**Hand-over after the visit: seven-axis robot arm with a two-finger gripper**

The customer is a university group that studies how robots learn to grasp things and to open doors. It will build the arms itself from our drawings and kits, 40 a year, and run them side by side all day in an indoor lab.

What they need:
- Payload 2 kg, held between the fingers with the arm stretched out. Objects run from pens and lever handles to 65 mm drinks bottles.
- The tool's mounting face must get at least 800 mm from the shoulder axis, and come back to within 250 mm of it.
- No joint slower than 120°/s. The base must turn at least 150° each way.
- The software must notice contact anywhere along the moving arm, not just at the fingers.
- When power is cut, the arm must not sag and the gripper must not let go. A person must then still be able to move the arm by hand, one joint at a time.
- At most 30 kg, so that two people can lift it onto the bench.
- The foot must fit a 300 mm square, plugs not counted. It bolts to optical tables with M6 holes on a 25 mm grid.
- Other tools must fit: ISO 9409-1-50-4-M6.
- Their cabinet supplies 48 V, 550 W and a CAN line, and holds the stop relay.
- Students do the repairs with hand tools. They want to stock few kinds of spare drive.

Cost aim: €25,000 of parts and bought work for each arm.

Our shop is an ordinary one for special machines: CNC mills and lathes, a welding bay, electronics benches and a spray booth. Suppliers nearby do sheet metal, castings, forgings, extrusions, plastic moulding, industrial printing, rubber, springs, gears, grinding, heat treatment, plating and circuit boards.

**Design reasoning**

**What the stretched arm asks of each joint**

I set the links at 366 mm from shoulder to elbow, 312 mm to the wrist, 90 mm to the hand axis and 87 mm to the tool face. The middle of the pads lies 252 mm beyond the hand axis, so the payload hangs 1.02 m along the arm: 2 × 9.81 × 1.02 = 20 N m at the shoulder. The arm's own links bring that to an estimated 72 N m. The elbow sees about 28 N m and the wrist about 10.

| Axis | Load, N m | Reducer rated / peak | Motor × 100 | Brake × 100 |
|---|---|---|---|---|
| Base | acceleration only | 87 / 204 | 140 | 180 |
| Shoulder | 72 | 87 / 204 | 140 | 180 |
| Upper arm roll, elbow | 28 | 40 / 82 | 75 | 100 |
| Forearm roll, wrist | 10 | 10 / 36 | 25 | 20 |
| Hand | 7 | 10 / 36 | 25 | 20 |

With the next smaller of these three reducers, the shoulder would have 40 N m for 72 and the elbow 10 for 28. The drives' current limits give 157, 82 and 28 N m at the joint, within each reducer's peak.

**Folding back to 250 mm**

With straight links of 366 and 489 mm, bringing the tool face to 250 mm from the shoulder with the wrist straight takes a 150° fold. Limbs about 57 and 50 mm in half depth would then overlap until 2·d·sin 15° = 107, which is 207 mm from the elbow. I therefore crank the arm: the upper arm runs 140 mm behind the shoulder axis, and the forearm 100 mm outside the elbow axis.

| Choice | Taken | Alternative, and why it loses |
|---|---|---|
| Limb lines | cranked links | straight: the limbs collide before the fold is reached |
| Place of the motors | in the joints | in the foot with belts: the hand's belt crosses six moving joints |
| Reducer | strain wave, 100:1 | planetary: 5 arcmin of play is 1.5 mm at 1.02 m |
| Contact | torque sensor in every joint | force sensor at the hand: blind to a bumped elbow |
| Skins | printed nylon over metal frames | moulded: 23 tools at, say, €5,000 over 40 arms is €2,875 an arm |

The cost aim settles the last row: tooling alone would take over a tenth of it in the first year.

**One joint, three sizes**

All seven joints share one layout, so students stock three kinds of drive. A frameless motor sits behind a hollow strain wave reducer, with a spring-applied brake behind the motor. At 100:1 the shoulder's 87 N m needs 0.87 N m from a 1.4 N m motor; 50:1 would need 1.74. The slowest joints, at 120°/s, turn their motors at 2,000 rpm.

A torque disc joins each reducer to the next link, or at the base to the foot. Ten thin, deep webs carry the bending and give way to torque, and two shallow spokes carry the strain gauges. Two magnet rings at the rear show the angles of motor and output. A lug on the disc meets a rubber buffer, then a steel horn 5° past the joint's limit.

The reducer's crossed roller bearing carries the next link alone, because the motor's rear fills the other side of each fork. One ribbed cheek, 10 mm thick at the shoulder and 8 at the elbow, takes the load; the plate opposite only holds covers.

**Foot and turret**

The foot is 264 mm square with four M6 on a 250 mm square, ten pitches of the grid. The shoulder's 157 N m peak pulls 157 / 0.25 = 628 N on a pair of screws. Above it a deck, two walls and a bulkhead form an open box round the base joint and hold the shoulder 318 mm over the table.

**A grip that stays shut**

A gearmotor turns an M5 lead screw through 2.5:1. The screw draws a cross pin back by 10 mm, and four links close the fingers. Its thread rises at atan(0.8 / (π × 4.5)) = 3.2°, less than the 5.7° at which greased bronze on steel slips (friction about 0.1), so the grip holds without power. At 600 rpm the stroke takes 1.2 s. The tips open to 116 mm.

Each finger has a single pivot, so the pads are parallel only when shut. Parallel-motion fingers would need twice the pivots. The tilt costs grip on wide round objects, so the fingers must get that second set of pivots all the same. Their grip on a 65 mm bottle has to be worked out, and their weight adds to the wrist's load.

**Materials and processes**

| Pieces | Material | Process, and what it asks |
|---|---|---|
| Foot, deck, walls, blocks, cheeks, limb frames | aluminium 6061-T6 | milled; inside corners fit a cutter |
| Joint housings, rear caps, black arm flanges | 6061-T6 | turned; the housing's reducer and stator seats in one chucking |
| Rotor shafts | aluminium 7075-T6 | turned, then milled |
| Torque discs, stop blocks | 42CrMo4 | discs turned and milled, blocks milled, from heat-treated stock |
| Shells, panels, fingertips | PA12 | powder printed, painted; walls 1.8 to 2.5 mm |
| Bottom plate, lids, retaining plate | aluminium 5052-H32 | laser cut |
| Fingers, lead screw | stainless 303 | milled; turned |
| Slider, gears | bronze; brass | turned; hobbed |
| Pads, buffers | NBR | laser cut from sheet |

Reducers, motors, brakes, bearings, encoder rings, gauges, connectors and the grip motor are bought.

**Cables through the joints**

One 4.5 mm harness carries power and CAN from drive board to drive board through the first five joints' cable tubes, with bores of 13 and 10 mm; beyond the elbow link it thins to 3.5 mm. Loops in the foot and limbs leave over 460 mm free at each roll joint, so 165° of turn twists it by less than 360° a metre. Motors, logic and brakes have separate supplies. A stop cuts motors and brakes but leaves the encoders live, and the cabinet can then release a single brake.

The wrist's tube is full, so the gripper's supply runs outside, tied to an eye on the upper arm. It can snag, which stays open: it needs eyes on the elbow and forearm as well, and its slack worked out over every joint's range.

**Assembly and service**

1. Build each joint on the bench and screw it into the link that carries it.
2. Lower the base joint on its deck onto the foot, screw it from below and close the bottom.
3. Add walls, bulkhead and shoulder joint, then the shoulder link and upper arm, threading the harness. Each of these gets its covers before the next link goes on.
4. Screw the elbow's cheek to its joint. Build forearm, wrist and hand, with the tool flange, on the elbow's block; bolt the block to the cheek and cover the elbow.
5. Fit the gripper.

Shells are held by M3 screws, but a left half behind the next link's cheek comes off only after that link. Three radial screws free the whole gripper, and a nut driver on the lead screw then opens it.

**Check against the brief**

| Target | Verdict |
|---|---|
| 2 kg, arm stretched | to be tested: the wrist works right at its 10 N m rating, as does the forearm roll once the wrist is bent. The fingers' added pivots take both past it, so their mean load must be checked against the reducer's limit of 14 |
| 2 kg on any object to 65 mm | missed: good to about 40 mm wide; a 66 mm cylinder pulls out at an estimated 13 to 19 N |
| Reach 800 mm | met: √(240² + 855²) = 888 mm |
| Back to 250 mm | met: 191 mm at 150° of elbow |
| 120°/s | not shown yet: the joints are rated at 120 to 200°/s, but the motors' speed under load at 48 V has to be checked against the 2,000 to 3,333 rpm that this takes. All joints at rated torque and speed would take 670 W before losses, and the motor supply gives 480, so the speeds left when all move loaded must be worked out too |
| Base ±150° | met: ±165° |
| Contact anywhere | to be tested: every joint has a sensor, sensitivity unproven |
| No sag, no drop | met by calculation: the least brake margin is 20 N m for 10, and the screw locks |
| Moved by hand after a stop | to be tested: effort through 100:1. Missed if the cabinet's supply fails, as no brake then opens: a battery must then feed the logic, the part of the cabinet that picks the joint and, only while the cabinet's release button is held, the brakes. The cabinet is the customer's, so the battery's size and wiring need their word |
| 30 kg | met: 27 kg, estimated |
| Foot in 300 mm, 25 mm grid | met: 264 mm, holes on 250 |
| ISO 9409-1-50-4-M6 | met: screws, pilot and an open 6 H7 hole. The 6 mm pin is pressed into the gripper's adapter and comes off with it; in the flange it would have to be knocked out for a tool with a pin of its own |
| 48 V, 550 W, CAN | met: the drives share a limit of 10 A, as 3 s peaks of 15 A would draw 720 W for the motors alone. With the gripper at rest that makes 48 × (10 + 0.35 + 0.8) = 535 W. The gripper takes up to 24 W more, so the limit is 9.5 A while it moves: 48 × (9.5 + 0.35 + 0.8) + 24 = 535 W. Joints moving together speed up more slowly for it |
| Few spare drives | met: three sizes |
| Running all day | not shown: the life of reducers and twisting harness, and the motors' heat under the skins, have to be worked out for the customer's daily cycle |
| Repairs with hand tools | to be tested: a joint is held by screws, but they lie under its torque disc, which is bonded to the cable tube and must be pulled off first |
| €25,000 | not costed: parts and bought work must be priced before release. Printed skins, one joint layout and stock aluminium serve it |

Two more points need tests. The reducers' bearings must take the tilting load, at the base about 72 N m at rest and 157 at the shoulder's peak. The smaller bearings have it harder: the upper arm roll's sees nearly the same 157, and the forearm roll's up to the elbow's 82. Each must first be compared with its maker's moment rating. The other is the forearm's torque disc, whose break would drop the forearm. In aluminium 7075-T6, with webs 1.5 mm thick, it would see an estimated 132 MPa when the elbow pushes at its peak, against a fatigue strength of about 160. All the small discs are therefore 42CrMo4 like the larger ones. Steel strains a third as much, and the same webs would leave the gauges about 0.13 mV/V at the joint's peak of 28 N m. At 1 mm they give an estimated 0.2, and the stress is 132 × 1.5 / 1 = 198 MPa, against about 400.

The model that follows doesn't have the fingers' second set of pivots, nor the eyes for the gripper's supply on the elbow and forearm. These, the cabinet's battery and the pricing hold up its release.

design.py (build123d, millimetres) builds the pieces and their assembly, and ends with product, the parts list, where each made piece names the folder of its shop programs. Its other words: bodies: what moves as one, the first standing still; joins: how the copies of a body hold; joints: a tree, each at 0 in the pose drawn; loops: pins that close a linkage; couples: gears, screws, belts and cables; cables: drawn only; order: each copy with the way it comes from, and how far; show: about six seconds of the product at work; stands: false if it is held, hung or bolted down; mounted: what a wall, door or bench holds; yearly: how many are made in a year; spec: the ratings, loads, sizes and flows of such a product; drives: what moves each axis; tools: tool points with their payload. Part 1 of 4:

FILE: design.py
"""Seven-axis research arm with a two-finger linkage gripper."""
import contextlib
import functools
import math
from collections import defaultdict, namedtuple

from build123d import *


# ================================================================ axes
# In each link's own frame z runs along the limb, y along its pitch axis, and +x is its belly.
SHOULDER_HEIGHT, SHOULDER_OFFSET, UPPER_ARM = 318, 140, 366
ELBOW_OFFSET, FOREARM, WRIST, HAND = 100, 312, 90, 78
POSE = dict(base=5, shoulder=40, upper_arm=0, elbow=121, forearm=88, wrist=-17, hand=-67)
RANGE = dict(base=(-165, 165), shoulder=(0, 150), upper_arm=(-165, 165), elbow=(0, 150), forearm=(-165, 165), wrist=(-90, 90), hand=(-90, 90))

FRAME = {"plinth": Location()}
FRAME["turret"] = Rot(Z=POSE["base"])
FRAME["shoulder link"] = FRAME["turret"] * Pos(Z=SHOULDER_HEIGHT) * Rot(Y=POSE["shoulder"])
FRAME["upper arm"] = FRAME["shoulder link"] * Pos(X=-SHOULDER_OFFSET) * Rot(Z=POSE["upper_arm"])
FRAME["elbow link"] = FRAME["upper arm"] * Pos(Z=UPPER_ARM) * Rot(Y=POSE["elbow"])
FRAME["forearm"] = FRAME["elbow link"] * Pos(X=-ELBOW_OFFSET) * Rot(Z=POSE["forearm"])
FRAME["wrist"] = FRAME["forearm"] * Pos(Z=FOREARM) * Rot(Y=POSE["wrist"])
FRAME["hand"] = FRAME["wrist"] * Pos(Z=WRIST) * Rot(X=POSE["hand"])

# ================================================================ fits and fasteners
BOND, PRESS, PILOT, RUN, BREAK = 0.04, 0.03, 0.04, 0.06, 0.3  # on diameter: glue line, interference, spigot, running fit; edge break
RACE_FIT, DOWEL_FIT, SLIP = 0.006, 0.02, 0.05  # interference of a bearing's ring and of a dowel in its own piece; the dowel's play in the other
PITCH = {2: 0.4, 2.5: 0.45, 3: 0.5, 4: 0.7, 5: 0.8, 6: 1}
CLEAR = {2.5: 2.9, 3: 3.4, 4: 4.5, 5: 5.5, 6: 6.6}
HEAD = {2.5: 4.5, 3: 5.5, 4: 7, 5: 8.5, 6: 10}  # ISO 4762
X, Y, Z = Vector(1, 0, 0), Vector(0, 1, 0), Vector(0, 0, 1)
UP = (Align.CENTER, Align.CENTER, Align.MIN)

# ================================================================ joint modules, three sizes
# A module's z = 0 is the seat of its reducer's flange, and +z points to its output.
Gear = namedtuple("Gear", "size torques od flange pcd count m body depth out length bore shaft out_d out_pcd out_count out_m in_d in_pcd grams")
Motor = namedtuple("Motor", "torque od stack overhang gap_d bore rim lead grams")
Brake = namedtuple("Brake", "torque d bolts cap_r bore flats corners hub grams")  # cap_r: of the rear cap that carries it; the small one has a flange of its own
Module = namedtuple("Module", "name gear motor brake sleeve end rear_r tube disc disc_r window web rim_r rim_count rim_m lug_angle buffer")
LARGE = Module("Large", Gear(25, (87, 140, 204), 115, 9, 102, 12, 4, 90, 27.5, 21, 55.5, 29, 35, 76, 57, 12, 4, 42, 35.5, (1428, 420, 200)),
               Motor(1.4, 85, 13, 5.5, 63, 51, 2.2, 4, (164, 168, 120)), Brake(1.8, 62, 27.5, 34, 27, 21, 23.4, 8, (180, 26)), 95, -55.5, 44.2, 15, 8, 53, 40, 1.3, 49, 8, 4, 45, 3)
MEDIUM = Module("Medium", Gear(20, (40, 49, 82), 95, 8, 84, 12, 3, 74, 25.5, 19, 51.5, 21, 26, 62, 46, 8, 4, 34, 27.5, (938, 276, 120)),
                Motor(0.75, 70, 10, 5, 51, 40, 2, 3.2, (89, 103, 72)), Brake(1, 50, 21.5, 29, 27, 21, 23.4, 8, (105, 15)), 78, -50, 36.2, 15, 7, 44.5, 33, 1.1, 41, 8, 3, 45, 3)
SMALL = Module("Small", Gear(14, (10, 14, 36), 74, 7, 64, 8, 3, 54, 26, 19, 52.5, 14, 18, 45, 34, 8, 3, 27, 20.5, (483, 142, 74)),
               Motor(0.25, 50, 8, 4, 37, 30, 1.6, 2.8, (40, 43, 18)), Brake(0.2, 36, 0, 0, 21, 14.5, 16.2, 5, (62, 7)), 58, -49, 26.5, 12, 6, 35.5, 24.2, 0.9, 32.3, 6, 3, 0, 2)
RATIO, AIR_GAP, HOUSING_FLANGE, SEAL_CORD, SEAL_DEPTH = 100, 0.6, 5, 1, 0.8
DISC_HUB, DISC_LIP, DISC_WINDOW, DISC_SPIGOT, SPIGOT_WALL, RECESS = 4, 2, 4.4, 1.5, 1.1, 2
SPOKES, GAUGED_SPOKE = 12, (3, 2)  # two spokes are gauged: width, depth. The others are thin webs of the disc's whole depth
SMALL_DOWEL, DOWEL_DEPTH = 3, 6  # diameter; how deep a dowel sits in its own piece
LUG_HEIGHT, STOP_HALF, STOP_OVERRUN, STOP_GAP, BUFFER = 5.4, 5, 5, 0.5, (6, 5)  # in degrees: half the lug, and from a joint's limit to metal on metal; buffer: length, height
BRAKE_LENGTH, BRAKE_FLANGE, BRAKE_PLAY, BRAKE_SLOT = 11, 2, 0.1, (7.3, 9.5)  # play: of the disc on its hexagon; slot: between armature and pressure plate
CAP_FLANGE, CAP_POCKET, CAP_LENGTH, CAP_LIP, CAP_RELIEF = 3.5, 5.5, 14, 1, 0.6  # relief: on diameter, in the bore that the module goes through
ROTOR_BEARING, TUBE_BEARING, SMALL_TUBE_BEARING = (20, 32, 7), (15, 24, 5), (12, 18, 4)  # 6804, 6802, 6701
RACE_INSET, RACE_SLIDE = 1, 0.02  # the rotor's rear bearing: how deep it lies in the cap; play of its outer ring in the H7 bore
CAP_THREAD, BRAKE_THREAD = 5.3, 6.8  # depth of the threads in a housing's end: under a rear cap, under a flanged brake
TUBE_WALL, TUBE_COLLAR, LINER = 1, (0.5, 5), (0.4, 5, 0.8)  # collar: height, length; liner: wall, length, flange
# Both rings carry a nonius of 32 and 31 pole pairs, whose field dies away within a pole's width; their sensors read differences, 0.4 above the tracks.
MOTOR_RING, OUTPUT_RING, RING_THICK, RING_GAP, SENSOR_R = (30.5, 44), 29, 2, 1.3, dict(motor=18.4, output=11.2)
HUB_RIM, HUB_WEB, HUB_RACE = 0.8, 3.4, 2.4  # wall round the motor's ring; from the rings' face to the back of the dish, and to the tube's bearing
BOARD, BOARD_R, BOARD_HOLE, BOARD_BOLTS, BOARD_NOTCH = 1.6, 30, 14, 26.5, (10, 34)  # notch in the encoder board: radius, x of its centre
LONG_POST, SHORT_POST, POST_STUD = 12, 6, 6
# Diameters. Power cores are in PTFE: 0.5 mm2, three for each pole of the bus, two beyond the elbow link and for each phase of a large motor, one for a small motor; two of 0.34 mm2 for a medium one.
BUS, THIN_BUS, TOOL_CABLE, SENSOR_CABLE, BRAKE_CABLE, GAUGE_LEAD, GAUGE_WIRES, LIGHT_CORE, DRESS_CABLE = 4.5, 3.5, 2.5, 2, 2, 1.2, 0.8, 1, 5.5
MOTOR_LEAD_ANGLE, BRAKE_LEAD_ANGLE, SMALL_LEAD_Z, SLEEVE_PLAY, SLEEVE_WALL, SLEEVE_LENGTH, SLOT_PLAY = 0, 24, -44.5, 0.2, 0.6, 5, 0.4
GROMMET_LIP, CLIP_WALL, CLIP_WIDTH, CLIP_REACH, BOARD_BUSH, TIE = (0.8, 1.2), 0.8, 6, 7, 0.5, (2.5, 1, 4.5)  # tie: width, thickness, head
GAUGE_TERMINAL, GAUGE_LOOP, GAUGE_COIL = (12, 158), 9, (3.8, 20)  # terminal: r, angle in the disc's dish; r of the slack there; coil: r, degrees of the joint's range for each turn
BOARD_ANGLE = 60  # of the first of the three board screws
DRIVE_PLUGS = dict(feed=(23.2, 250), link=(23.2, 110), motor=(23.2, 0), brake=(25.3, 320), sensor=(24.8, 38), feed_signals=(24.7, 204), link_signals=(24.7, 156),
                   tool=(14.3, 250), light=(14.3, 110))  # r, angle; on the drive board's top
SIDE_PLUG = (4.5, 2.2)  # motor, feed and link plugs lie flat, their mouths outward: from the middle to the mouth, height of the cable there
SENSOR_PLUG, GAUGE_PLUG, GAUGE_ANGLES, PLUG_HEIGHT = (25, -33), (25, 33), (60, 240), 7.3  # plugs at the rim of the encoder board's back; height of an upright signal plug
GAUGE_LANE = 7.8  # the gauge lead comes out to the rim this far beside its plug
BASE_PLUGS, POWER_SOCKET_HEIGHT = dict(gripper=(-8, -22), data=(-8, 26), power=(0, -42), arm=(14, 2)), 12  # on the base board; a power plug stands 8 higher than its socket
GRIP_PLUGS = dict(supply=(-13, 9), data=(13, 9), motor=(0, 9), service=(-22, -6))  # on the gripper board


def input_end(s):
    return s.gear.out + 1 - s.gear.length


def capped(s):
    return bool(s.brake.cap_r)


def stack_span(s):
    """The small rotor reaches over the reducer's input, which makes room for the brake."""
    top = input_end(s) + (-1 if capped(s) else 1.5)
    return top - s.motor.stack, top


def disc_face(s):
    return s.gear.out + s.disc


def spigot_r(s):
    return s.window + DISC_WINDOW + SPIGOT_WALL


def stop_r(s):
    """Inner radius of the stop lug."""
    return max(s.window + DISC_WINDOW, s.gear.body / 2) + STOP_GAP


def rear_bore(s):
    return s.motor.od - 2 * s.motor.rim + 1


def brake_face(s):
    return s.end - (CAP_POCKET if capped(s) else BRAKE_FLANGE)


def rear_face(s):
    return s.end - (CAP_LENGTH if capped(s) else BRAKE_FLANGE)


def encoder_face(s):
    return rear_face(s) - (LONG_POST if capped(s) else SHORT_POST)


def sleeve_of(lead):
    """Bore and outside of the rubber sleeve round a lead."""
    return round(lead + SLEEVE_PLAY, 1), round(lead + SLEEVE_PLAY + 2 * SLEEVE_WALL, 1)


# Where each reducer's seat lies on its axis, in the frame of the link that carries it
SEAT = dict(base=134, shoulder=22, upper_arm=52, elbow=14, forearm=36, wrist=12, hand=15.5)

# ================================================================ plinth and turret
PLINTH, PLINTH_HEIGHT, PLINTH_CORNER, PLINTH_CHAMFER, FOOT, FOOT_COVE, FOOT_BOLTS = 264, 111, 40, 6, 20, 4, 250  # bolts: M6 on a 25 mm optical grid
PLINTH_WALL, PLINTH_CEILING, PLINTH_BOSS, PLINTH_HOLE, BOTTOM_PLATE, REBATE, PLINTH_LAND = 4.5, 104, 96, 24, 3, 3.5, 122
VENT_AT, VENT_D, TOP_HOLE, FOOT_SINK, SOCKET_NOSE = (42, 98), 6, (-73, -117, 4), 6.5, 6  # top hole: x, y, diameter
BASE_SOCKETS, BASE_SOCKET_Z = (30, -30, 62), 30  # gripper, data, power
PLINTH_CLIP, PLINTH_BUSH = (-20, -80), 7  # the clip at the end of the base joint's slack; length of the bush
BASE_BOARD, BASE_BOARD_X, BASE_BOARD_Z, BASE_BOARD_BOLTS = (46, 110), -90, PLINTH_CEILING - LONG_POST, (18, 50)
DECK, DECK_X, DECK_Y, TURRET_WALL, WALL_Y, WALL_Z, BULKHEAD = 10, 87, 92, 7, 66, (137, 245), 12
DECK_Z = SEAT["base"] + HOUSING_FLANGE
BULKHEAD_Y = SEAT["shoulder"] - HOUSING_FLANGE
DECK_BOLTS, BULKHEAD_BOLTS, DECK_DOWELS, BULKHEAD_DOWELS = (-52, 0, 52), (162, 198, 234), (-40, 40), (173, 223)

# ================================================================ skins
WALL, THIN_WALL, SEAM = 2.5, 1.8, 0.4  # shells, forearm and wrist shells, gap between two shells
BOSS, SHELL_SINK = 9.5, 6.6  # screw boss and counterbore of the shells
# z, half x, half y, fullness
SKIRT_ROWS = ((114, 126, 126, 2), (132, 115, 115, 2.6), (150, 109, 109, 3.2), (168, 107, 107, 3.5), (186, 106.5, 107, 3.6), (204, 106, 107, 3.6), (222, 105.5, 106.5, 3.6), (240, 105, 106, 3.6), (258, 104.5, 105.5, 3.6))
SKIRT_ROOF = ((40, 256), (84, 250), (98, 244), (108, 234), (140, 200))  # y, z
SKIRT_PAD, SKIRT_PAD_REACH, LEAD_AT = (24, 38, 261), (74, 86), (-81, 196)  # pad under each cap: half top, half foot, height; y of its top and foot; the white lead's hole
HOOD_R, HOOD_HALF, HOOD_FOOT, HOOD_JOINT = 81, 38, 100, (6, 386)  # stepped joint line at the crown: length of the step, z
CAP_BLEND, GROOVE = 3, 0.6  # rim of the round caps; width and depth of a joint line
# Shell screws: x, z, y of the head's seat, length
SKIRT_SCREWS = ((90.5, 240, 76, 16), (90.5, 144, 78, 20), (55, 144, 101, 16))
HOOD_SCREW = (66, 329, (35.5, -20.5))  # x, z, y of the two seats

# The two cranked links. flare: the tail (x, z, r) of the cap's foot; throat: where the drum and limb sweep through; rib: height on the cheek, x of the ends of the upper and lower one
Fork = namedtuple("Fork", "name pitch roll pitch_seat roll_seat offset half top bottom hub cap cap_y slot flare edge panel throat screws cheek block boss m stay_bolts bolts dowels clip rib")
SHOULDER = Fork("Shoulder", LARGE, MEDIUM, SEAT["shoulder"], SEAT["upper_arm"], SHOULDER_OFFSET, 75, 46, -58, 56, 49, 100, HOOD_HALF + 2.5, (-88, -40, 12), 6,
                ((-230, 31), (-56, 31), (-50, 22), (-114, -37), (-230, -37)), ((-70, 49), (-80, 26), (-84, 0), (-90, -30), (-104, -61)),
                ((-175, 17, 62.5), (-175, -17, 62.5), (-63, 23, 72), (-64, -29, 78)), 10, 26, 5,
                5, ((-165, -103), 22), ((-165, -110, -98), (22, 36)), ((-145, 21), (-98, -3)), (-88, 3.5), (8, -150, -112))
ELBOW = Fork("Elbow", MEDIUM, SMALL, SEAT["elbow"], SEAT["forearm"], ELBOW_OFFSET, 57, 49, -49, 48, 41, 82, 29.5, (-76, -34, 10), 5,
             ((-170, 29), (-52, 29), (-47, 21), (-96, -31), (-170, -31)), ((-35, 52), (-48, 26), (-55, 0), (-57, -26), (-60, -52)),
             ((-119, 13, 50), (-119, -11, 50), (-58, 21, 55), (-55, -22, 59)), 8, 22, 0,
             4, ((-109, -72), 14), ((-109.5, -80, -68), (14, 25)), ((-99, 14), (-68, -3)), (-55, 3.5), (5, -103, -80))
STAY, THROAT, CHANNEL = 5, 2, 16  # plate on the idle side of a fork; liner behind the drum; the harness's way between the ribs
FORK_LEG, FORK_LEG_Z, FORK_SCREW = 12, -14, (5, 14, 6.5)  # the block's leg down the cheek, z of its screw; screws of cheek and block: thread, length, clamped length

# The two long links. rows: z, half x, half y, fullness. box: half depth, and half width at foot and head. ring_hole: angle, z
# saddle: z of the foot of the slope under the drum. blend: of its edge. boards: x, z, angle of the first screw. clip: x, z, angle from the cable to its screw
Limb = namedtuple("Limb", "name roll pitch roll_seat pitch_seat length rows wall drum half ledge saddle blend panel screws ring floor box box_end tongue m foot_bolts lid_bolts boards bus clip ring_hole")
UPPER = Limb("Upper arm", MEDIUM, MEDIUM, SEAT["upper_arm"], SEAT["elbow"], UPPER_ARM,
             ((68, 68, 68, 2), (130, 65, 65, 2.1), (190, 63, 62, 2.3), (250, 60, 59, 2.4), (322, 57, 56, 2.5)), WALL, 52, 28, 306, 285, 4,
             ((90, 86), (62, 86), (-16, 188), (-16, 278), (90, 300)),
             ((46, 91, 43, 30), (-55, 91, 29, 16), (-50, 167, 32, 20), (-43, 280, 34, 20), (44, 167, 40, 30), (37, 280, 40, 30)),
             (62, 48), 9, (20, 59, 47), 316, 10, 5, (29.5, 12.5), ((51, 128), (47, 222), (20, 311)), ((0, 222, 90),), BUS, (7, 165, 0), (205, 60))
FORE = Limb("Forearm", SMALL, SMALL, SEAT["forearm"], SEAT["wrist"], FOREARM,
            ((61, 53, 53, 2), (110, 50, 52, 2.2), (170, 46, 51, 2.5), (220, 42, 50, 2.8), (276, 38, 49, 3)), THIN_WALL, 39.3, 24.5, 250, 249, 2,
            ((70, 96), (44, 96), (2, 160), (2, 236), (70, 236)),
            ((-36, 74, 31, 20), (-35, 142, 29, 16), (-22, 240, 41, 30), (34, 156, 30, 20), (27, 226, 38, 25)),
            (47, 51), 9, (18, 44, 33), 273, 8, 4, (14, 11.5), ((26, 75), (33, 176), (25, 268)), ((0, 126, 90), (-2, 202, 140)), THIN_BUS, (22, 86, 90), (147, 55))
BOX_WALL, BOX_FLOOR, BOX_END, LID, LAND, BOARD_BOSS, RING_WALL, CABLE_HOLE, CABLE_BUSH, BUSH_PLAY = 3, 2.5, 10, 2, 4.2, 6, 2, 14, 17, 0.5  # play: of the bush in the flange
CABLE_EYE, CABLE_WAY, KEY_WAY, RING_HOLE, DRUM_SEAM = (-65, -12, 296), 11, 8, 3.5, 276  # ways: half width for the cables, width for the driver

# Wrist and hand
WRIST_R, WRIST_HALF, WRIST_DEPTH, WRIST_THROAT, WRIST_EDGE = 40, 51, 38, 44, 4
LIGHT_OPENING, LIGHT_FOOT, LIGHT_TOP, LIGHT_Y, CAP_DISC = 34.5, 37, 33, 57, 28.5
LIGHT_BOARD, LIGHT_LEDGE, LIGHT_PLUGS = (16, 31.5), LIGHT_Y - 3.2, (20.5, (70, 110))  # plugs: r, angles
LIGHT_BOARD_Y = LIGHT_LEDGE - BOARD
WRIST_CHEEK, WRIST_RIB, WRIST_BLOCK, WRIST_LUG, WRIST_WING = 6, 2, 24, 41, (30, 26, 52.5)  # wing of the block: to x, from y, to z
WRIST_BOLTS = (((-8.5, 46), (6, 46), (24, 46)), ((-8, 62), (5, 62)))  # on the rib, and beyond it
WRIST_SCREWS = ((-1.5, 55, 45.5, 8), (-1.5, 84, 39, 6))
CONNECTOR, HOLDER_Y, HOLDER, HOLDER_WALL, HOLDER_FOOT = (6, 20), 12, 10, 1.3, (28, 2)  # in-line connectors: diameter, length; their holder: middle, width; its foot: length, thickness
HOLDER_WAYS = dict(motor=(-29, 47.5), brake=(-29, 55), sensor=(-21, 47.5), tool=(-21, 55))  # x, z
HAND_HALF, NECK_HALF, NECK_START, NECK_TAPER, NECK_END = 51, 21, 47, 56, 35
HAND_SCREW, HAND_VENTS, BUTTON_AT, BUTTON_D, BUTTON_THREAD, BUTTON_DEPTH = (9, 67, 37), ((21, -20), (30, 12)), 27, 20, 18, 4
HAND_PLATE, HAND_GROOVE, NECK_STEPS, NECK_IDLE, NECK_BORE = 8, (3.6, 2.8), ((55, 48.5), (61.5, 43), (HAND, 31.5)), 31.5, (8, 55)  # groove: width, depth; bore for the cables: diameter, z
NECK_POCKET = (16, 11.5, 20)  # from the idle side, to spare the wrist weight: half width, height, x of its floor
BUTTON_CONNECTOR, BUTTON_CONNECTOR_AT = (6, 14, 4), (-27, 0)  # in the pocket's mouth

# ================================================================ tool flange and gripper, in the hand's frame
FLANGE_D, FLANGE_THICK, FLANGE_PCD, FLANGE_PILOT, FLANGE_SPIGOT, FLANGE_BORE, FLANGE_BOLTS = 63, 9, 50, 31.5, 25, 12, (22, 9)  # ISO 9409-1-50-4-M6
FLANGE_WELL, FLANGE_FOOT, FLANGE_BOARD, FLANGE_BOARD_BOLTS = (22, HAND + 1.5), HAND - 3, 24, ((0, 8.5), (0, -8.5))  # well round the tool's plug: diameter, z of its floor
FLANGE_PLUGS = dict(tool=(0, 0), arm=(6.5, 0), button=(-6.5, 0))  # the tool's on top of the flange board, the others under it
ADAPTER_D, ADAPTER_END, ADAPTER_WEB, ADAPTER_PILOT, ADAPTER_BORE, ADAPTER_SOCKET_Z = 80, 103, 4, 3, 62, 96.5
SOCKET_SPOT = (12, 0.5)  # spot face under the adapter's socket, which leaves its hexagon free for a spanner: diameter, depth
ADAPTER_SOCKET_X = SOCKET_SPOT[1] - ADAPTER_D / 2
BODY_SPIGOT, SPIGOT_SCREWS, SPIGOT_SCREW_Z, SPIGOT_SINK = (50, 8, 14), (X, Y, -Y), 98.5, 4.4  # spigot: bore, length, gap for the socket
BODY_DOWELS, SCREW_HEAD = ((-21.5, 50.5), (21.5, -50.5)), (8, 7, 3, 0.6)  # the lead screw's head: diameter, across flats, height, collar
BODY_X, BODY_Y, BODY_END, BODY_CHAMFER, BODY_WALL, BODY_FLOOR, BODY_BOLTS = 34, 56, 135, 16, 2.5, 3, (28, 50)
ADAPTER_PLUG_WAY = (0, 0.5, -1)
BODY_SOCKETS, BODY_SOCKET_Z, SERVICE_PORT = (-11, 14), 114, (9, 129, 22, 7)  # port: y, z, length, width
NOSE_X, NOSE_Y, NOSE_LID, NOSE_END, EAR, EAR_END = 16.8, 48, 4, 161, (5.2, 11, 12), 174  # ear: from x, to x, width
FINGER_PIVOT, FINGER_SWING, FINGER_THICK, KNUCKLE = (35, 168), 28, 10, (-15, 13.5)  # knuckle: from the pivot, finger shut
FINGER_BASE, BASE_TILT, BASE_LENGTH, TIP_END, TIP_HALF, TIP_SCREWS = (-20, 28), 16, 30, 116, 12, (19.5, 25.5)
TIP_PILOT = (2.3, 24)  # holes for the tapping screws, through into the fingertip's hollow: diameter, length
PAD_SPAN, PAD_BLOCK, PAD = (53, 116), 12, 3
LINK, LINK_WIDE, LINK_THICK, LINK_X, AXLE, KNUCKLE_SEAT = 50, 10, 3, (17, 20.3), 5, 6
GRIP_MODULE, GRIP_TEETH, GRIP_FACE, GRIP_GEAR_Z, GEAR_BORE, GEAR_HUB, LEAD_SCREW, SCREW_END = 0.8, (20, 50), 4, 110.5, 5.5, 9, 5, 132
SLIDER_D, SLIDER_TAIL, SLIDER_NOSE, GRIP_BEARING = 12, 19, 5, (6, 19, 6)  # bearing: 626
RETAINER, RETAINER_BOLTS, BEARING_BOSS = (16, 34, 2), 13, 32
GRIP_MOTOR, GRIP_MOTOR_Z, SET_SCREW_Z = (16, 42, 3, 1), 116, 147  # diameter, length, shaft, its flat from the axis
GRIP_BOARD, GRIP_BOARD_AT, GRIP_BOARD_BOLTS = (58, 30), (-29, 123), ((24, 8), (-24, 8))
GRIP_MOTOR_Y = GRIP_MODULE * sum(GRIP_TEETH) / 2


# ================================================================ sketching aids
def polar(r, degrees):
    return r * math.cos(math.radians(degrees)), r * math.sin(math.radians(degrees))


def ring_of(r, count, start=0, u=0, v=0):
    return [(u + a, v + b) for a, b in (polar(r, start + 360 * k / count) for k in range(count))]


def corners(u, v):
    return [(u, v), (-u, v), (-u, -v), (u, -v)]


def mirrored(half):
    """The whole of an outline that is symmetric in its first coordinate."""
    return [*half, *[(-p[0], *p[1:]) for p in reversed(half)]]


def outline(points, radius=0):
    """A face through (u, v) or (u, v, corner radius)."""
    face = Face(Wire.make_polygon([(p[0], p[1], 0) for p in points]))
    face = face if face.normal_at().Z > 0 else Face(Wire.make_polygon([(p[0], p[1], 0) for p in reversed(points)]))
    for p in points:
        if r := (p[2] if len(p) > 2 else radius):
            face = face.fillet_2d(r, [face.vertices().sort_by_distance((p[0], p[1], 0))[0]])
    return face


def oblong(u0, u1, v0, v1, radius=0):
    return outline([(u0, v0), (u1, v0), (u1, v1), (u0, v1)], radius)


def belt(*circles):
    """The face inside a belt laid anticlockwise round circles (u, v, r); r = 0 is a corner."""
    spans = []
    for (u0, v0, r0), (u1, v1, r1) in zip(circles, circles[1:] + circles[:1]):
        spans.append(math.degrees(math.atan2(v1 - v0, u1 - u0) - math.acos((r0 - r1) / math.hypot(u1 - u0, v1 - v0))))
    on = lambda c, a: Vector(c[0], c[1]) + Vector(polar(c[2], a))
    edges = []
    for k, c in enumerate(circles):
        a, b = spans[k - 1], spans[k]
        if c[2]:
            edges.append(Edge.make_three_point_arc(on(c, a), on(c, a + (b - a) % 360 / 2), on(c, b)))
        edges.append(Edge.make_line(on(c, b), on(circles[(k + 1) % len(circles)], b)))
    return Face(Wire(edges))


def disc(r, u=0, v=0):
    return Face(Wire.make_circle(r, Plane((u, v, 0))))


def sector(r, middle, half):
    """A wedge from the origin that reaches past r, half degrees to each side of middle."""
    return outline([(0, 0), *[polar(2 * r, middle + side * half) for side in (-1, 0, 1)]])


def hexagon(flats):
    """With a flat toward +x."""
    return outline(ring_of(flats / math.sqrt(3), 6, 30))


def plane_y(y):
    """Sketch plane with (x, z) at y; it extrudes toward -y."""
    return Plane.XZ.offset(-y)


def along_x(face, x0, x1):
    """A face drawn in (y, z), extruded from x0 to x1."""
    return Solid.extrude(Plane.YZ.offset(x0) * face, (x1 - x0, 0, 0))


def along_y(face, y0, y1):
    """A face drawn in (x, z), extruded from y0 to y1."""
    return Solid.extrude(plane_y(y0) * face, (0, y1 - y0, 0))


def along_z(face, z0, z1):
    return Solid.extrude(Plane.XY.offset(z0) * face, (0, 0, z1 - z0))


def section(points, edge=BREAK):
    """The half section (r, z) of a round piece, its outside corners broken."""
    area = sum(a[0] * b[1] - b[0] * a[1] for a, b in zip(points, points[1:] + points[:1]))
    broken = []
    for a, p, b in zip(points[-1:] + points[:-1], points, points[1:] + points[:1]):
        before, here, after = Vector(a), Vector(p), Vector(b)
        turn = (here - before).normalized().cross((after - here).normalized()).Z * math.copysign(1, area)
        if edge and p[0] and turn > 0.99 and min((here - before).length, (after - here).length) > 2.5 * edge:
            broken += [tuple(here + (q - here).normalized() * edge)[:2] for q in (before, after)]
        else:
            broken.append(p)
    return Plane.XZ * outline(broken)


def washer(bore, outside, z0, z1, edge=0):
    return section([(bore / 2, z0), (outside / 2, z0), (outside / 2, z1), (bore / 2, z1)], edge)


def eased(face, radius):
    """The face with its outside corners rounded and nothing narrower than the cutter; a negative radius fills its inside corners."""
    return Face(face.face().outer_wire().offset_2d(-radius).offset_2d(radius))


def round_corners(sketch, radius, where):
    fillet([v for v in sketch.vertices() if where(v.X, v.Y)], radius)


# ================================================================ holes
Drilling = namedtuple("Drilling", "at along d depth kind sink pitch")


def plain(d, at, along, depth, kind="drill"):
    return Drilling(Vector(at), along, d, depth, kind, None, 0)


def clearance(m, at, along, depth, sink=0):
    """Clearance hole for a cap screw, counterbored by sink."""
    return Drilling(Vector(at), along, CLEAR[m], depth, "drill", (HEAD[m] + 0.5, sink) if sink else None, 0)


def countersunk(m, at, along, depth):
    return Drilling(Vector(at), along, CLEAR[m], depth, "countersink", (2.24 * m + 0.2, 0), 0)


def tapped(m, at, along, depth, through=False, pitch=0):
    return Drilling(Vector(at), along, m, depth, "tap through" if through else "tap", None, pitch or PITCH[m])


def reamed(d, at, along, depth, through=False):
    return plain(d, at, along, depth, "ream through" if through else "ream")


def drilled(builder, holes):
    """Cuts the holes, and keeps them and the blank with the piece for its programs."""
    blank, cutters = builder.part, []
    for h in holes:
        plane = Plane(h.at, z_dir=h.along)
        cutters.append(Solid.make_cylinder(h.d / 2, h.depth, plane))
        if h.kind == "tap":  # the tap drill goes three pitches further
            cutters.append(Solid.make_cylinder((h.d - h.pitch) / 2, h.depth + 3 * h.pitch, plane))
        if h.kind == "ream":
            cutters.append(Solid.make_cylinder(h.d / 2 - 0.05, h.depth + 0.8, plane))
        if h.kind == "countersink":
            cutters.append(Solid.make_cone(h.sink[0] / 2, 0, h.sink[0] / 2, plane))
        elif h.sink:
            cutters.append(Solid.make_cylinder(h.sink[0] / 2, h.sink[1], plane))
    piece = blank.cut(*cutters) if cutters else blank
    piece.blank, piece.holes = blank, holes
    return piece


def flange_bolts(s, start=0, u=0, v=0):
    return ring_of(s.gear.pcd / 2, s.gear.count, start, u, v)


def rim_bolts(s, start=0, u=0, v=0):
    return ring_of(s.rim_r, s.rim_count, start + 180 / s.rim_count, u, v)


def rim_dowel(s, start=0):
    """Clocks the next link on the torque disc, between two screws."""
    return polar(s.rim_r, start + 180 - 360 / s.rim_count)


def roll_clock(s):
    """How far a roll joint's disc is turned in its link, so that its stop block comes between two flange screws."""
    return (180 / s.gear.count - s.lug_angle) % (360 / s.gear.count)


def board_bolts(start=BOARD_ANGLE, u=0, v=0):
    return ring_of(BOARD_BOLTS, 3, start, u, v)


# ================================================================ standard parts
def make_cap_screw(m, length):  # ISO 4762
    with BuildPart() as screw:
        revolve(section([(0, -length), (m / 2, -length), (m / 2, 0), (HEAD[m] / 2, 0), (HEAD[m] / 2, m), (0, m)], m / 12), Axis.Z)
        with BuildSketch(Plane.XY.offset(m)):
            RegularPolygon(0.4 * m, 6, major_radius=False)
        extrude(amount=-m / 2, mode=Mode.SUBTRACT)
    return screw.part


def make_low_head_screw(m, length):
    with BuildPart() as screw:
        revolve(section([(0, -length), (m / 2, -length), (m / 2, 0), (HEAD[m] / 2, 0), (HEAD[m] / 2, 0.4 * m), (0, 0.4 * m)], m / 12), Axis.Z)
        with BuildSketch(Plane.XY.offset(0.4 * m)):
            RegularPolygon(0.26 * m, 6, major_radius=False)
        extrude(amount=-0.6 * m, mode=Mode.SUBTRACT)
    return screw.part


def make_button_screw(m, length):  # ISO 7380
    head = {3: 5.7, 6: 10.5}[m] / 2
    with BuildPart() as screw:
        revolve(section([(0, -length), (m / 2, -length), (m / 2, 0), (head, 0), (head, 0.1 * m), (0.75 * m, 0.38 * m), (0.42 * m, 0.55 * m), (0, 0.55 * m)], 0), Axis.Z)
        with BuildSketch(Plane.XY.offset(0.55 * m)):
            RegularPolygon(m / 3, 6, major_radius=False)
        extrude(amount=-0.35 * m, mode=Mode.SUBTRACT)
    return screw.part


def make_countersunk_screw(m, length):  # ISO 10642
    with BuildPart() as screw:
        revolve(section([(0, -length), (m / 2, -length), (m / 2, -0.62 * m), (1.12 * m, 0), (0, 0)], 0), Axis.Z)
        with BuildSketch():
            RegularPolygon(0.31 * m, 6, major_radius=False)
        extrude(amount=-0.4 * m, mode=Mode.SUBTRACT)
    return screw.part


def make_tapping_screw(d, length):
    with BuildPart() as screw:
        revolve(section([(0, -length), (0.2, -length), (d / 2, 0.8 * d - length), (d / 2, 0), (0.95 * d, 0), (0.95 * d, 0.45 * d), (0.63 * d, 0.82 * d), (0, 0.82 * d)], 0), Axis.Z)
    return screw.part


def make_set_screw(m, length):  # ISO 4026
    with BuildPart() as screw:
        revolve(washer(0, m, -length, 0, m / 10), Axis.Z)
        with BuildSketch():
            RegularPolygon(m / 4, 6, major_radius=False)
        extrude(amount=-m / 2, mode=Mode.SUBTRACT)
    return screw.part


def make_ring(bore, outside, length, edge=0):
    """Dowels, sleeves, washers and magnet rings, standing on z = 0."""
    with BuildPart() as ring:
        revolve(washer(bore, outside, 0, length, edge), Axis.Z)
    return ring.part


def make_bearing_ring(size, outer):
    bore, outside, width = size
    split = bore + 0.3 * (outside - bore)
    return make_ring(split + 0.2, outside, width, 0.2) if outer else make_ring(bore, split, width, 0.2)


def make_o_ring(s):
    with BuildPart() as seal:
        Torus((s.gear.body + SEAL_CORD) / 2, SEAL_CORD / 2)
    return seal.part


def make_post(length):  # male-female hexagon standoff M2.5
    with BuildPart() as post:
        with BuildSketch():
            RegularPolygon(2.5, 6, major_radius=False)
        extrude(amount=length)
        Cylinder(1.25, POST_STUD, align=(Align.CENTER, Align.CENTER, Align.MAX))
        with Locations((0, 0, length)):
            Hole(1.25, 5)
    return post.part


def make_grommet(d):
    """Slit; it snaps into the hole of a board that lies on z = 0, and grips the bus."""
    r, (lip, thick) = BOARD_HOLE / 2, GROMMET_LIP
    with BuildPart() as grommet:
        revolve(section([(d / 2, -thick), (r + lip, -thick), (r + lip, 0), (r, 0), (r, BOARD), (r + lip, BOARD), (r + lip, BOARD + thick), (d / 2, BOARD + thick)]), Axis.Z)
    return grommet.part


def make_board_bush():
    """Covers the edge of the hole in an encoder board, whose back lies on z = 0."""
    r, lip = BOARD_HOLE / 2, GROMMET_LIP[0]
    with BuildPart() as bush:
        revolve(Plane.XZ * outline([(r - BOARD_BUSH, -BOARD_BUSH, 0.8), (r + lip, -BOARD_BUSH), (r + lip, 0), (r, 0), (r, BOARD), (r - BOARD_BUSH, BOARD, 0.3)]), Axis.Z)
    return bush.part


def make_cable_bush(outside, length):
    """Lines a hole from its mouth on z = 0; the bus turns freely in it."""
    r, (_, _, flange) = outside / 2, LINER
    with BuildPart() as bush:
        revolve(Plane.XZ * outline([(r - BOARD_BUSH, -length, 0.3), (r, -length), (r, 0), (r + flange, 0), (r + flange, flange), (r - BOARD_BUSH, flange, 1)]), Axis.Z)
    return bush.part


def make_tube_liner(s):
    """Covers the edge of a cable tube, which ends on z = 0, with a flared mouth."""
    bore, (wall, length, flange) = s.tube / 2 - TUBE_WALL, LINER
    with BuildPart() as liner:
        revolve(Plane.XZ * outline([(bore - wall, -length), (bore, -length), (bore, 0), (s.tube / 2, 0), (s.tube / 2, flange), (bore - wall, flange, 1)]), Axis.Z)
    return liner.part


def make_cable_clip(d):
    """P-clip on z = 0, with the bus along x and its screw toward +y."""
    r = d / 2 + CLIP_WALL
    with BuildPart() as clip:
        with BuildSketch(Plane.YZ.offset(-CLIP_WIDTH / 2)):
            add(disc(r, 0, r))
            add(oblong(0, CLIP_REACH + 3.5, 0, 2 * CLIP_WALL))
            add(disc(d / 2, 0, r), mode=Mode.SUBTRACT)
        extrude(amount=CLIP_WIDTH)
        with Locations((0, CLIP_REACH, 2 * CLIP_WALL)):
            Hole(1.6)
    return clip.part


def make_cable_tie(r, leads):
    """Closed round a radius r and the leads (diameter, angle) that lie on it; its head is on -x."""
    width, thick, head = TIE
    loop = lambda grow: belt((0, 0, r + grow), *[(*polar(r + d / 2, angle), d / 2 + grow) for d, angle in leads])
    with BuildPart() as tie:
        extrude(loop(thick), width / 2, both=True)
        with Locations((-r - head / 2, 0)):
            Box(head - thick, head, head)
        extrude(loop(0), head, both=True, mode=Mode.SUBTRACT)
    return tie.part


def make_connector():
    """A mated pair of in-line connectors, about its middle"""
    d, length = CONNECTOR
    with BuildPart() as pair:
        revolve(washer(0, d, -length / 2, length / 2, 1), Axis.Z)
    return pair.part


def make_slab(length, width, height):
    with BuildPart() as slab:
        Box(length, width, height, align=UP)
    return slab.part


def make_inlet(thread, d, depth, pins):
    """Circular panel inlet (IEC 61076-2), its pins shrouded in the outside thread d; the panel thread points to -z."""
    top = SOCKET_NOSE + 4.5
    with BuildPart() as inlet:
        with BuildSketch():
            RegularPolygon(thread / 2 + 1, 6, major_radius=False)
        extrude(amount=2.5)
        revolve(section([(0, -depth), (thread / 2, -depth), (thread / 2, 0), (d / 2 + 1, 0), (d / 2 + 1, SOCKET_NOSE), (d / 2, SOCKET_NOSE), (d / 2, top), (d / 2 - 1.2, top), (d / 2 - 1.2, 4), (0, 4)], 0), Axis.Z)
        with BuildSketch(Plane.XY.offset(4)):
            with Locations(*ring_of(d / 5, pins)):
                Circle(d / 16)
        extrude(amount=top - 5)
    return inlet.part


def make_socket(thread, d, depth):
    """Circular panel socket (IEC 61076-2): its thread points to -z, the plug's thread d enters from +z."""
    with BuildPart() as socket:
        with BuildSketch():
            RegularPolygon(thread / 2 + 1, 6, major_radius=False)
        extrude(amount=2.5)
        revolve(section([(0, -depth), (thread / 2, -depth), (thread / 2, 0), (d / 2 + 1, 0), (d / 2 + 1, SOCKET_NOSE), (0, SOCKET_NOSE)], 0), Axis.Z)
        with Locations((0, 0, SOCKET_NOSE)):
            Hole(d / 2, 5)
    return socket.part


def make_plug(d, angled, female=False):
    """Moulded circular plug, seated on z = 0; an angled one leads its cable to +x."""
    end = 4.9 if female else -4.5
    with BuildPart() as plug:
        revolve(section([(0, end), (d / 2, end), (d / 2, 0), (d / 2 + 1.2, 0), (d / 2 + 1.2, 5.3), (d / 2, 5.8), (d / 2, 6.3), (d / 2 + 1, 6.8), (d / 2 + 1, 16 if angled else 30), (0, 16 if angled else 30)], 0.8), Axis.Z)
        if angled:
            add(Solid.make_cone(d / 2 + 0.6, 3.2, 24, Plane((0, 0, 11), z_dir=X)))
    return plug.part


# ================================================================ joint module: bought units
def make_reducer_housing(s):
    g = s.gear
    with BuildPart() as case:
        revolve(section([(g.shaft / 2 + 0.45, -g.depth), (g.body / 2, -g.depth), (g.body / 2, 0), (g.od / 2, 0), (g.od / 2, g.flange), (g.body / 2, g.flange),
                         (g.body / 2, g.out - 3), (g.out_d / 2 + 0.1, g.out - 3), (g.out_d / 2 + 0.1, 2), (g.shaft / 2 + 0.45, 2)], 0.5), Axis.Z)
        with Locations(*[(u, v, g.flange) for u, v in flange_bolts(s)]):
            Hole(g.m / 2 + 0.25, g.flange)
    return case.part


def make_reducer_output(s):
    g = s.gear
    with BuildPart() as output:
        revolve(washer(g.shaft + 0.9, g.out_d, 2.3, g.out, BREAK), Axis.Z)
        with Locations(*[(u, v, g.out) for u, v in ring_of(g.out_pcd / 2, g.out_count)]):
            Hole(g.out_m / 2, 1.5 * g.out_m + 1)
    return output.part


def make_reducer_input(s):
    g, low = s.gear, input_end(s)
    with BuildPart() as shaft:
        revolve(section([(g.bore / 2, low), (g.in_d / 2, low), (g.in_d / 2, -g.depth - 0.4), (g.shaft / 2, -g.depth - 0.4), (g.shaft / 2, g.out + 1), (g.bore / 2, g.out + 1)]), Axis.Z)
        with Locations(*[(u, v, low) for u, v in ring_of(g.in_pcd / 2, 6)]):
            Cylinder(1.5, 4.8, align=UP, mode=Mode.SUBTRACT)
    return shaft.part


def make_stator_stack(s):
    m = s.motor
    with BuildPart() as stack:
        revolve(washer(m.gap_d, m.od, *stack_span(s)), Axis.Z)
        with BuildSketch(Plane.XY.offset(stack_span(s)[0])):
            add(winding_slots(m))
        extrude(amount=m.stack, mode=Mode.SUBTRACT)
    return stack.part


def winding_slots(m):
    return [Rot(Z=20 * k) * oblong(m.gap_d / 2 + 1, m.od / 2 - m.rim - 0.5, -m.od / 30, m.od / 30) for k in range(18)]


def make_stator_windings(s):
    m, (low, high) = s.motor, stack_span(s)
    with BuildPart() as windings:
        with BuildSketch(Plane.XY.offset(low)):
            add(winding_slots(m))
        extrude(amount=m.stack)
        for z in (low - m.overhang, high):
            revolve(washer(m.gap_d + 1, m.od - 2 * m.rim, z, z + m.overhang), Axis.Z)
    return windings.part


def make_motor_rotor(s):
    with BuildPart() as rotor:
        revolve(washer(s.motor.bore, s.motor.gap_d - 2 * AIR_GAP, *stack_span(s)), Axis.Z)
    return rotor.part


def brake_bolts(s):
    return ring_of(s.brake.bolts, 3, 30)


def lining_r(s):
    return s.brake.d / 2 - (6 if capped(s) else 2.5)


def make_brake_body(s):
    """Coil body, armature and pressure plate, with its back on z = 0. The small one has a piloted flange there, notched for the leads."""
    r, bore, (low, high) = s.brake.d / 2, s.brake.bore / 2, BRAKE_SLOT
    with BuildPart() as body:
        revolve(section([(bore, 0), (r, 0), (r, BRAKE_LENGTH), (bore, BRAKE_LENGTH), (bore, high), (lining_r(s) + 0.5, high), (lining_r(s) + 0.5, low), (bore, low)]), Axis.Z)
        if capped(s):
            with Locations(*brake_bolts(s)):
                Cylinder(1.5, 6.5, align=UP, mode=Mode.SUBTRACT)
        else:
            flange, pilot = (s.sleeve - CAP_RELIEF) / 2, (rear_bore(s) - PILOT) / 2
            revolve(section([(r - 1, 0), (flange, 0), (flange, BRAKE_FLANGE), (pilot, BRAKE_FLANGE), (pilot, BRAKE_FLANGE + 1.5), (r - 1, BRAKE_FLANGE + 1.5)]), Axis.Z)
            with Locations(*rear_bolts(s), *board_bolts()):
                Cylinder(1.35, BRAKE_FLANGE, align=UP, mode=Mode.SUBTRACT)
            extrude(lead_slots(s, pilot + 0.5), BRAKE_FLANGE, mode=Mode.SUBTRACT)
    return body.part


def make_brake_disc(s):
    """It floats on the shaft's hexagon, so that it finds the middle of its gap."""
    r, hub, back, low, high = lining_r(s), s.brake.bore / 2 - 0.5, BRAKE_LENGTH - s.brake.hub, BRAKE_SLOT[0] + 0.1, BRAKE_SLOT[1] - 0.1
    with BuildPart() as rotor:
        revolve(section([(0, back), (hub, back), (hub, low), (r, low), (r, high), (hub, high), (hub, BRAKE_LENGTH), (0, BRAKE_LENGTH)]), Axis.Z)
        extrude(hexagon(s.brake.flats + BRAKE_PLAY), BRAKE_LENGTH, mode=Mode.SUBTRACT)
    return rotor.part


# ================================================================ joint module: made pieces
def rear_bolts(s):
    return ring_of(s.rear_r, 4, 45) if capped(s) else ring_of(s.rear_r, 3, 80)


def leads_of(s):
    """Diameter and angle of the leads that leave a module."""
    return dict(motor=(s.motor.lead, MOTOR_LEAD_ANGLE), brake=(BRAKE_CABLE, BRAKE_LEAD_ANGLE))


def lead_hole(s, which):
    """Where a lead passes the rear cap's flange."""
    d, angle = leads_of(s)[which]
    return polar(s.brake.cap_r + sleeve_of(d)[1] / 2 + 0.2, angle)


def lead_slots(s, start):
    """From the radius start outward. A small module's leads lie back in them, inside its diameter, while it goes through the frame's bore."""
    return Sketch([Rot(Z=angle) * oblong(start, s.sleeve, -(d + SLOT_PLAY) / 2, (d + SLOT_PLAY) / 2) for d, angle in leads_of(s).values()])


def make_housing(s):
    g, m, sleeve, seal = s.gear, s.motor, (s.sleeve - PILOT) / 2, s.gear.body / 2 + 1.3 * SEAL_CORD
    stator, shoulder = (m.od + BOND) / 2, stack_span(s)[0]
    with BuildPart() as housing:
        revolve(section([(seal, 0), (g.od / 2, 0), (g.od / 2, -HOUSING_FLANGE), (sleeve, -HOUSING_FLANGE), (sleeve, s.end), (rear_bore(s) / 2, s.end), (rear_bore(s) / 2, shoulder),
                         (stator, shoulder), (stator, -g.depth - 1), (g.body / 2, -g.depth - 1), (g.body / 2, -SEAL_DEPTH), (seal, -SEAL_DEPTH)]), Axis.Z)
        turned = housing.part
        if not capped(s):
            extrude(Plane.XY.offset(s.end) * lead_slots(s, s.brake.d / 2), SMALL_LEAD_Z - s.end, mode=Mode.SUBTRACT)
    holes = [clearance(g.m, (u, v, 0), -Z, HOUSING_FLANGE) for u, v in flange_bolts(s)]
    holes += [tapped(2.5, (u, v, s.end), Z, CAP_THREAD if capped(s) else BRAKE_THREAD) for u, v in rear_bolts(s) + board_bolts() * (not capped(s))]
    if not capped(s):  # the leads leave through the wall, by a sleeve in the eye of each slot
        holes += [plain(sleeve_of(d)[1], (*polar(sleeve, angle), SMALL_LEAD_Z), Vector(polar(-1, angle)), sleeve - rear_bore(s) / 2 + 0.5) for d, angle in leads_of(s).values()]
    piece = drilled(housing, holes)
    piece.turned = turned
    return piece


def rotor_hub_end(s):
    return stack_span(s)[0] - 0.5


def rotor_screw_seat(s):
    return input_end(s) - (8 if capped(s) else 4)


def rotor_bearing_z(s):
    return rear_face(s) + RACE_INSET


def hexagon_end(s):
    return rotor_bearing_z(s) + ROTOR_BEARING[2] if capped(s) else brake_face(s) + BRAKE_LENGTH - s.brake.hub - 0.5


def tail_d(s):
    return ROTOR_BEARING[0] if capped(s) else s.brake.flats - 0.1


def make_rotor_shaft(s):
    low, top, hub, step = input_end(s), stack_span(s)[1], rotor_hub_end(s), hexagon_end(s)
    seat, drive, journal = (s.motor.bore - BOND) / 2, s.brake.corners / 2, (tail_d(s) + RACE_FIT * capped(s)) / 2
    bore, end = (s.tube / 2 + 0.7, rear_face(s) - 2.5) if capped(s) else (s.tube / 2 + 0.35, step - 3.3)
    with BuildPart() as shaft:
        revolve(section([(bore, low), (s.gear.in_d / 2, low), (s.gear.in_d / 2, low + 2.5), (seat + 2, low + 2.5), (seat + 2, top), (seat, top), (seat, hub),
                         (drive, hub), (drive, step), (journal, step), (journal, end), (bore, end)]), Axis.Z)
        turned = shaft.part
        with BuildSketch(Plane.XY.offset(step)):  # its flats face the six screws
            Circle(drive + 2)
            add(hexagon(s.brake.flats), mode=Mode.SUBTRACT)
        extrude(amount=hub - step, mode=Mode.SUBTRACT)
    piece = drilled(shaft, [Drilling(Vector(u, v, hub), Z, 3.2, low - hub, "drill", (5.8, rotor_screw_seat(s) - hub), 0) for u, v in ring_of(s.gear.in_pcd / 2, 6)])
    piece.turned = turned
    return piece

def make_rear_cap(s):
    """Carries the brake, the rotor's rear bearing and the boards; z = 0 is the housing's end. The reducer locates the rotor, so this bearing floats in a through bore."""
    pilot, pocket, seat = (rear_bore(s) - PILOT) / 2, s.brake.d / 2 + 0.1, (ROTOR_BEARING[1] + RACE_SLIDE) / 2
    rim = (s.sleeve - CAP_RELIEF) / 2
    with BuildPart() as cap:
        revolve(section([(pocket, 0), (pilot - CAP_LIP, 0), (pilot - CAP_LIP, 1.5), (pilot, 1.5), (pilot, 0), (rim, 0), (rim, -CAP_FLANGE), (s.brake.cap_r, -CAP_FLANGE), (s.brake.cap_r, -CAP_LENGTH),
                         (seat, -CAP_LENGTH), (seat, -CAP_POCKET), (pocket, -CAP_POCKET)]), Axis.Z)
    holes = [clearance(2.5, (u, v, -CAP_FLANGE), Z, CAP_FLANGE) for u, v in rear_bolts(s)]
    holes += [clearance(3, (u, v, -CAP_LENGTH), Z, CAP_LENGTH - CAP_POCKET, 3.2) for u, v in brake_bolts(s)]
    through = pocket > BOARD_BOLTS
    holes += [tapped(2.5, (u, v, -CAP_LENGTH), Z, CAP_LENGTH - CAP_POCKET if through else 6.5, through) for u, v in board_bolts()]
    holes += [plain(sleeve_of(d)[1], (*lead_hole(s, which), -CAP_FLANGE), Z, CAP_FLANGE + 1.5) for which, (d, _) in leads_of(s).items()]
    return drilled(cap, holes)


def stop_screws(s):
    """Angles of the flange screws that hold a stop block, from its middle."""
    return [180 / s.gear.count * k for k in ((-3, -1, 1, 3) if capped(s) else (-1, 1))]


def make_stop_block(s, half=STOP_HALF):
    """A solid horn between flange screws, on a foot that lies against the reducer's body. Drawn about the joint's axis, on +x."""
    g, angles = s.gear, stop_screws(s)
    with BuildPart() as block:
        for outer, reach, height in ((g.od / 2, angles[-1] + math.degrees(3.4 * g.m / g.pcd), g.m), (s.disc_r, half, g.out - DISC_LIP - STOP_GAP - g.flange)):
            with BuildSketch():
                Circle(outer)
                Circle(g.body / 2 + 0.1, mode=Mode.SUBTRACT)
                add(sector(outer, 0, reach), mode=Mode.INTERSECT)
            extrude(amount=height)
    return drilled(block, [countersunk(g.m, (*polar(g.pcd / 2, angle), g.m), -Z, g.m) for angle in angles])


def make_buffer(s):
    """Bonded to a horn's flank."""
    with BuildPart() as pad:
        with BuildSketch():
            RectangleRounded(*BUFFER, 0.5)
        extrude(amount=s.buffer)
    return drilled(pad, [])


def tube_bearing(s):
    return ("6802", TUBE_BEARING) if capped(s) else ("6701", SMALL_TUBE_BEARING)


def make_encoder_hub(s):
    """A dish round the motor's encoder ring, whose face is z = 0. It holds the cable tube's bearing, and stops on the rotor's bearing or hexagon."""
    _, outside, width = tube_bearing(s)[1]
    seat, bore, shaft, race = (MOTOR_RING[1] + BOND) / 2, MOTOR_RING[0] / 2, (tail_d(s) + BOND) / 2, (outside - RACE_FIT) / 2
    end = (rotor_bearing_z(s) if capped(s) else hexagon_end(s)) - encoder_face(s) - RING_GAP
    nose = [(race + 1, end - 1.5), (shaft + 1.5, end - 1.5), (shaft + 1.5, end)] if capped(s) else [(race + 1, end)]
    with BuildPart() as hub:
        revolve(section([(seat, 0.3), (seat + HUB_RIM, 0.3), (seat + HUB_RIM, HUB_WEB), (race + 1, HUB_WEB), *nose, (shaft, end), (shaft, HUB_RACE + width), (race, HUB_RACE + width),
                         (race, HUB_RACE), (bore, HUB_RACE), (bore, RING_THICK), (seat, RING_THICK)], 0.2), Axis.Z)
    return drilled(hub, [])


def spoke_width(s, angle):
    return GAUGED_SPOKE[0] if angle % 360 in GAUGE_ANGLES else s.web


def window_slot(s, start, end):
    """A slot in the ring of windows, between the angles of its two centres."""
    arc = Edge.make_three_point_arc(*[Vector(polar(s.window + DISC_WINDOW / 2, a)) for a in (start, (start + end) / 2, end)])
    return Face(Wire([arc]).offset_2d(DISC_WINDOW / 2 - 0.05))


def make_torque_disc(s):
    """Hub on the reducer, rim on the next link. Ten deep webs carry the arm's bending moment and give way to torque, which two shallow spokes measure:
    0.2 to 0.4 mV/V at the joint's peak. The stop lug is one with the rim. The windows are milled, not wire-eroded"""
    g, top, low, outer, bore = s.gear, disc_face(s), s.gear.out - DISC_LIP, s.window + DISC_WINDOW, (s.tube + BOND) / 2
    spigot, foot, pitch = spigot_r(s) - RUN / 2, low - LUG_HEIGHT, 360 // SPOKES
    gap = lambda angle: math.degrees((spoke_width(s, angle) + DISC_WINDOW) / (s.window + outer))
    between = lambda first, last: window_slot(s, first + gap(first), last - gap(last))
    with BuildPart() as spring:
        revolve(section([(bore, g.out + 1.5), (g.shaft / 2 + 1, g.out + 1.5), (g.shaft / 2 + 1, g.out), (g.out_d / 2, g.out), (g.out_d / 2, low), (stop_r(s), low), (stop_r(s), foot), (s.disc_r, foot), (s.disc_r, top),
                         (spigot, top), (spigot, top + DISC_SPIGOT), (outer, top + DISC_SPIGOT), (outer, top), (g.out_d / 2 - 1, top), (g.out_d / 2 - 1, g.out + DISC_HUB), (bore, g.out + DISC_HUB)]), Axis.Z)
        turned = spring.part
        with BuildSketch(Plane.XY.offset(low)):
            add([between(angle, angle + pitch) for angle in range(0, 360, pitch)])
        extrude(amount=top - low, mode=Mode.SUBTRACT)
        windowed = spring.part
        with BuildSketch(Plane.XY.offset(low)):
            add([between(angle - pitch, angle + pitch) for angle in GAUGE_ANGLES])
        extrude(amount=top - low - GAUGED_SPOKE[1], mode=Mode.SUBTRACT)
        with BuildSketch(Plane.XY.offset(foot)):
            Circle(s.disc_r + 1)
            add(sector(s.disc_r, s.lug_angle, STOP_HALF), mode=Mode.SUBTRACT)
        extrude(amount=LUG_HEIGHT, mode=Mode.SUBTRACT)
    holes = [clearance(g.out_m, (u, v, g.out + DISC_HUB), -Z, DISC_HUB) for u, v in ring_of(g.out_pcd / 2, g.out_count)]
    holes += [tapped(s.rim_m, (u, v, top), -Z, top - low, True) for u, v in rim_bolts(s)]
    holes += [reamed(SMALL_DOWEL - DOWEL_FIT, (*rim_dowel(s), top), -Z, top - low, True)]
    piece = drilled(spring, holes)
    piece.turned, piece.windowed = turned, windowed
    return piece


def tube_span(s):
    return encoder_face(s) + RING_GAP, s.gear.out + DISC_HUB


def collar_span(s):
    return s.gear.out + 1.5 - TUBE_COLLAR[1], s.gear.out + 1.5


def make_cable_tube(s):
    """Its collar stops on the torque disc, which sets the output ring's gap."""
    with BuildPart() as tube:
        revolve(washer(s.tube - 2 * TUBE_WALL, s.tube, *tube_span(s), 0.2), Axis.Z)
        revolve(washer(s.tube - TUBE_WALL, s.tube + 2 * TUBE_COLLAR[0], *collar_span(s)), Axis.Z)
    return tube.part


def make_joint_board(notched):
    """The bare drive board, or the encoder board with its notch for the leads that bend round it."""
    with BuildPart() as board:
        with BuildSketch():
            Circle(BOARD_R)
            Circle(BOARD_HOLE / 2, mode=Mode.SUBTRACT)
            with Locations(*board_bolts()):
                Circle(1.35, mode=Mode.SUBTRACT)
            if notched:
                add(disc(*BOARD_NOTCH), mode=Mode.SUBTRACT)
        extrude(amount=BOARD)
    return board.part


def make_oblong_board(size, holes):
    with BuildPart() as board:
        with BuildSketch():
            RectangleRounded(*size, 3)
            with Locations(*holes):
                Circle(1.35, mode=Mode.SUBTRACT)
        extrude(amount=BOARD)
    return board.part


def make_flange_board():
    with BuildPart() as board:
        with BuildSketch():
            Circle(FLANGE_BOARD / 2)
            with Locations(*FLANGE_BOARD_BOLTS):
                Circle(1.35, mode=Mode.SUBTRACT)
        extrude(amount=BOARD)
    return board.part


def make_light_board():
    with BuildPart() as board:
        revolve(washer(2 * LIGHT_BOARD[0], 2 * LIGHT_BOARD[1], 0, BOARD), Axis.Z)
    return board.part


# ================================================================ plinth
def base_board_bolts():
    return [(BASE_BOARD_X + u, v) for u, v in corners(*BASE_BOARD_BOLTS)]


def foot_coves(square=False):
    """Each round corner blends into the foot."""
    cove, middle = oblong(PLINTH_CORNER - 1, PLINTH_CORNER + FOOT_COVE, FOOT, FOOT + FOOT_COVE), PLINTH / 2 - PLINTH_CORNER
    cove = cove if square else (cove - disc(FOOT_COVE, PLINTH_CORNER + FOOT_COVE, FOOT + FOOT_COVE)).face()
    cove = Solid.revolve(Plane.XZ * cove, 90, Axis.Z) & along_z(oblong(0, PLINTH_CORNER, 0, PLINTH_CORNER), 0, PLINTH_HEIGHT)
    return [Rot(Z=angle) * Pos(middle, middle) * cove for angle in range(0, 360, 90)]
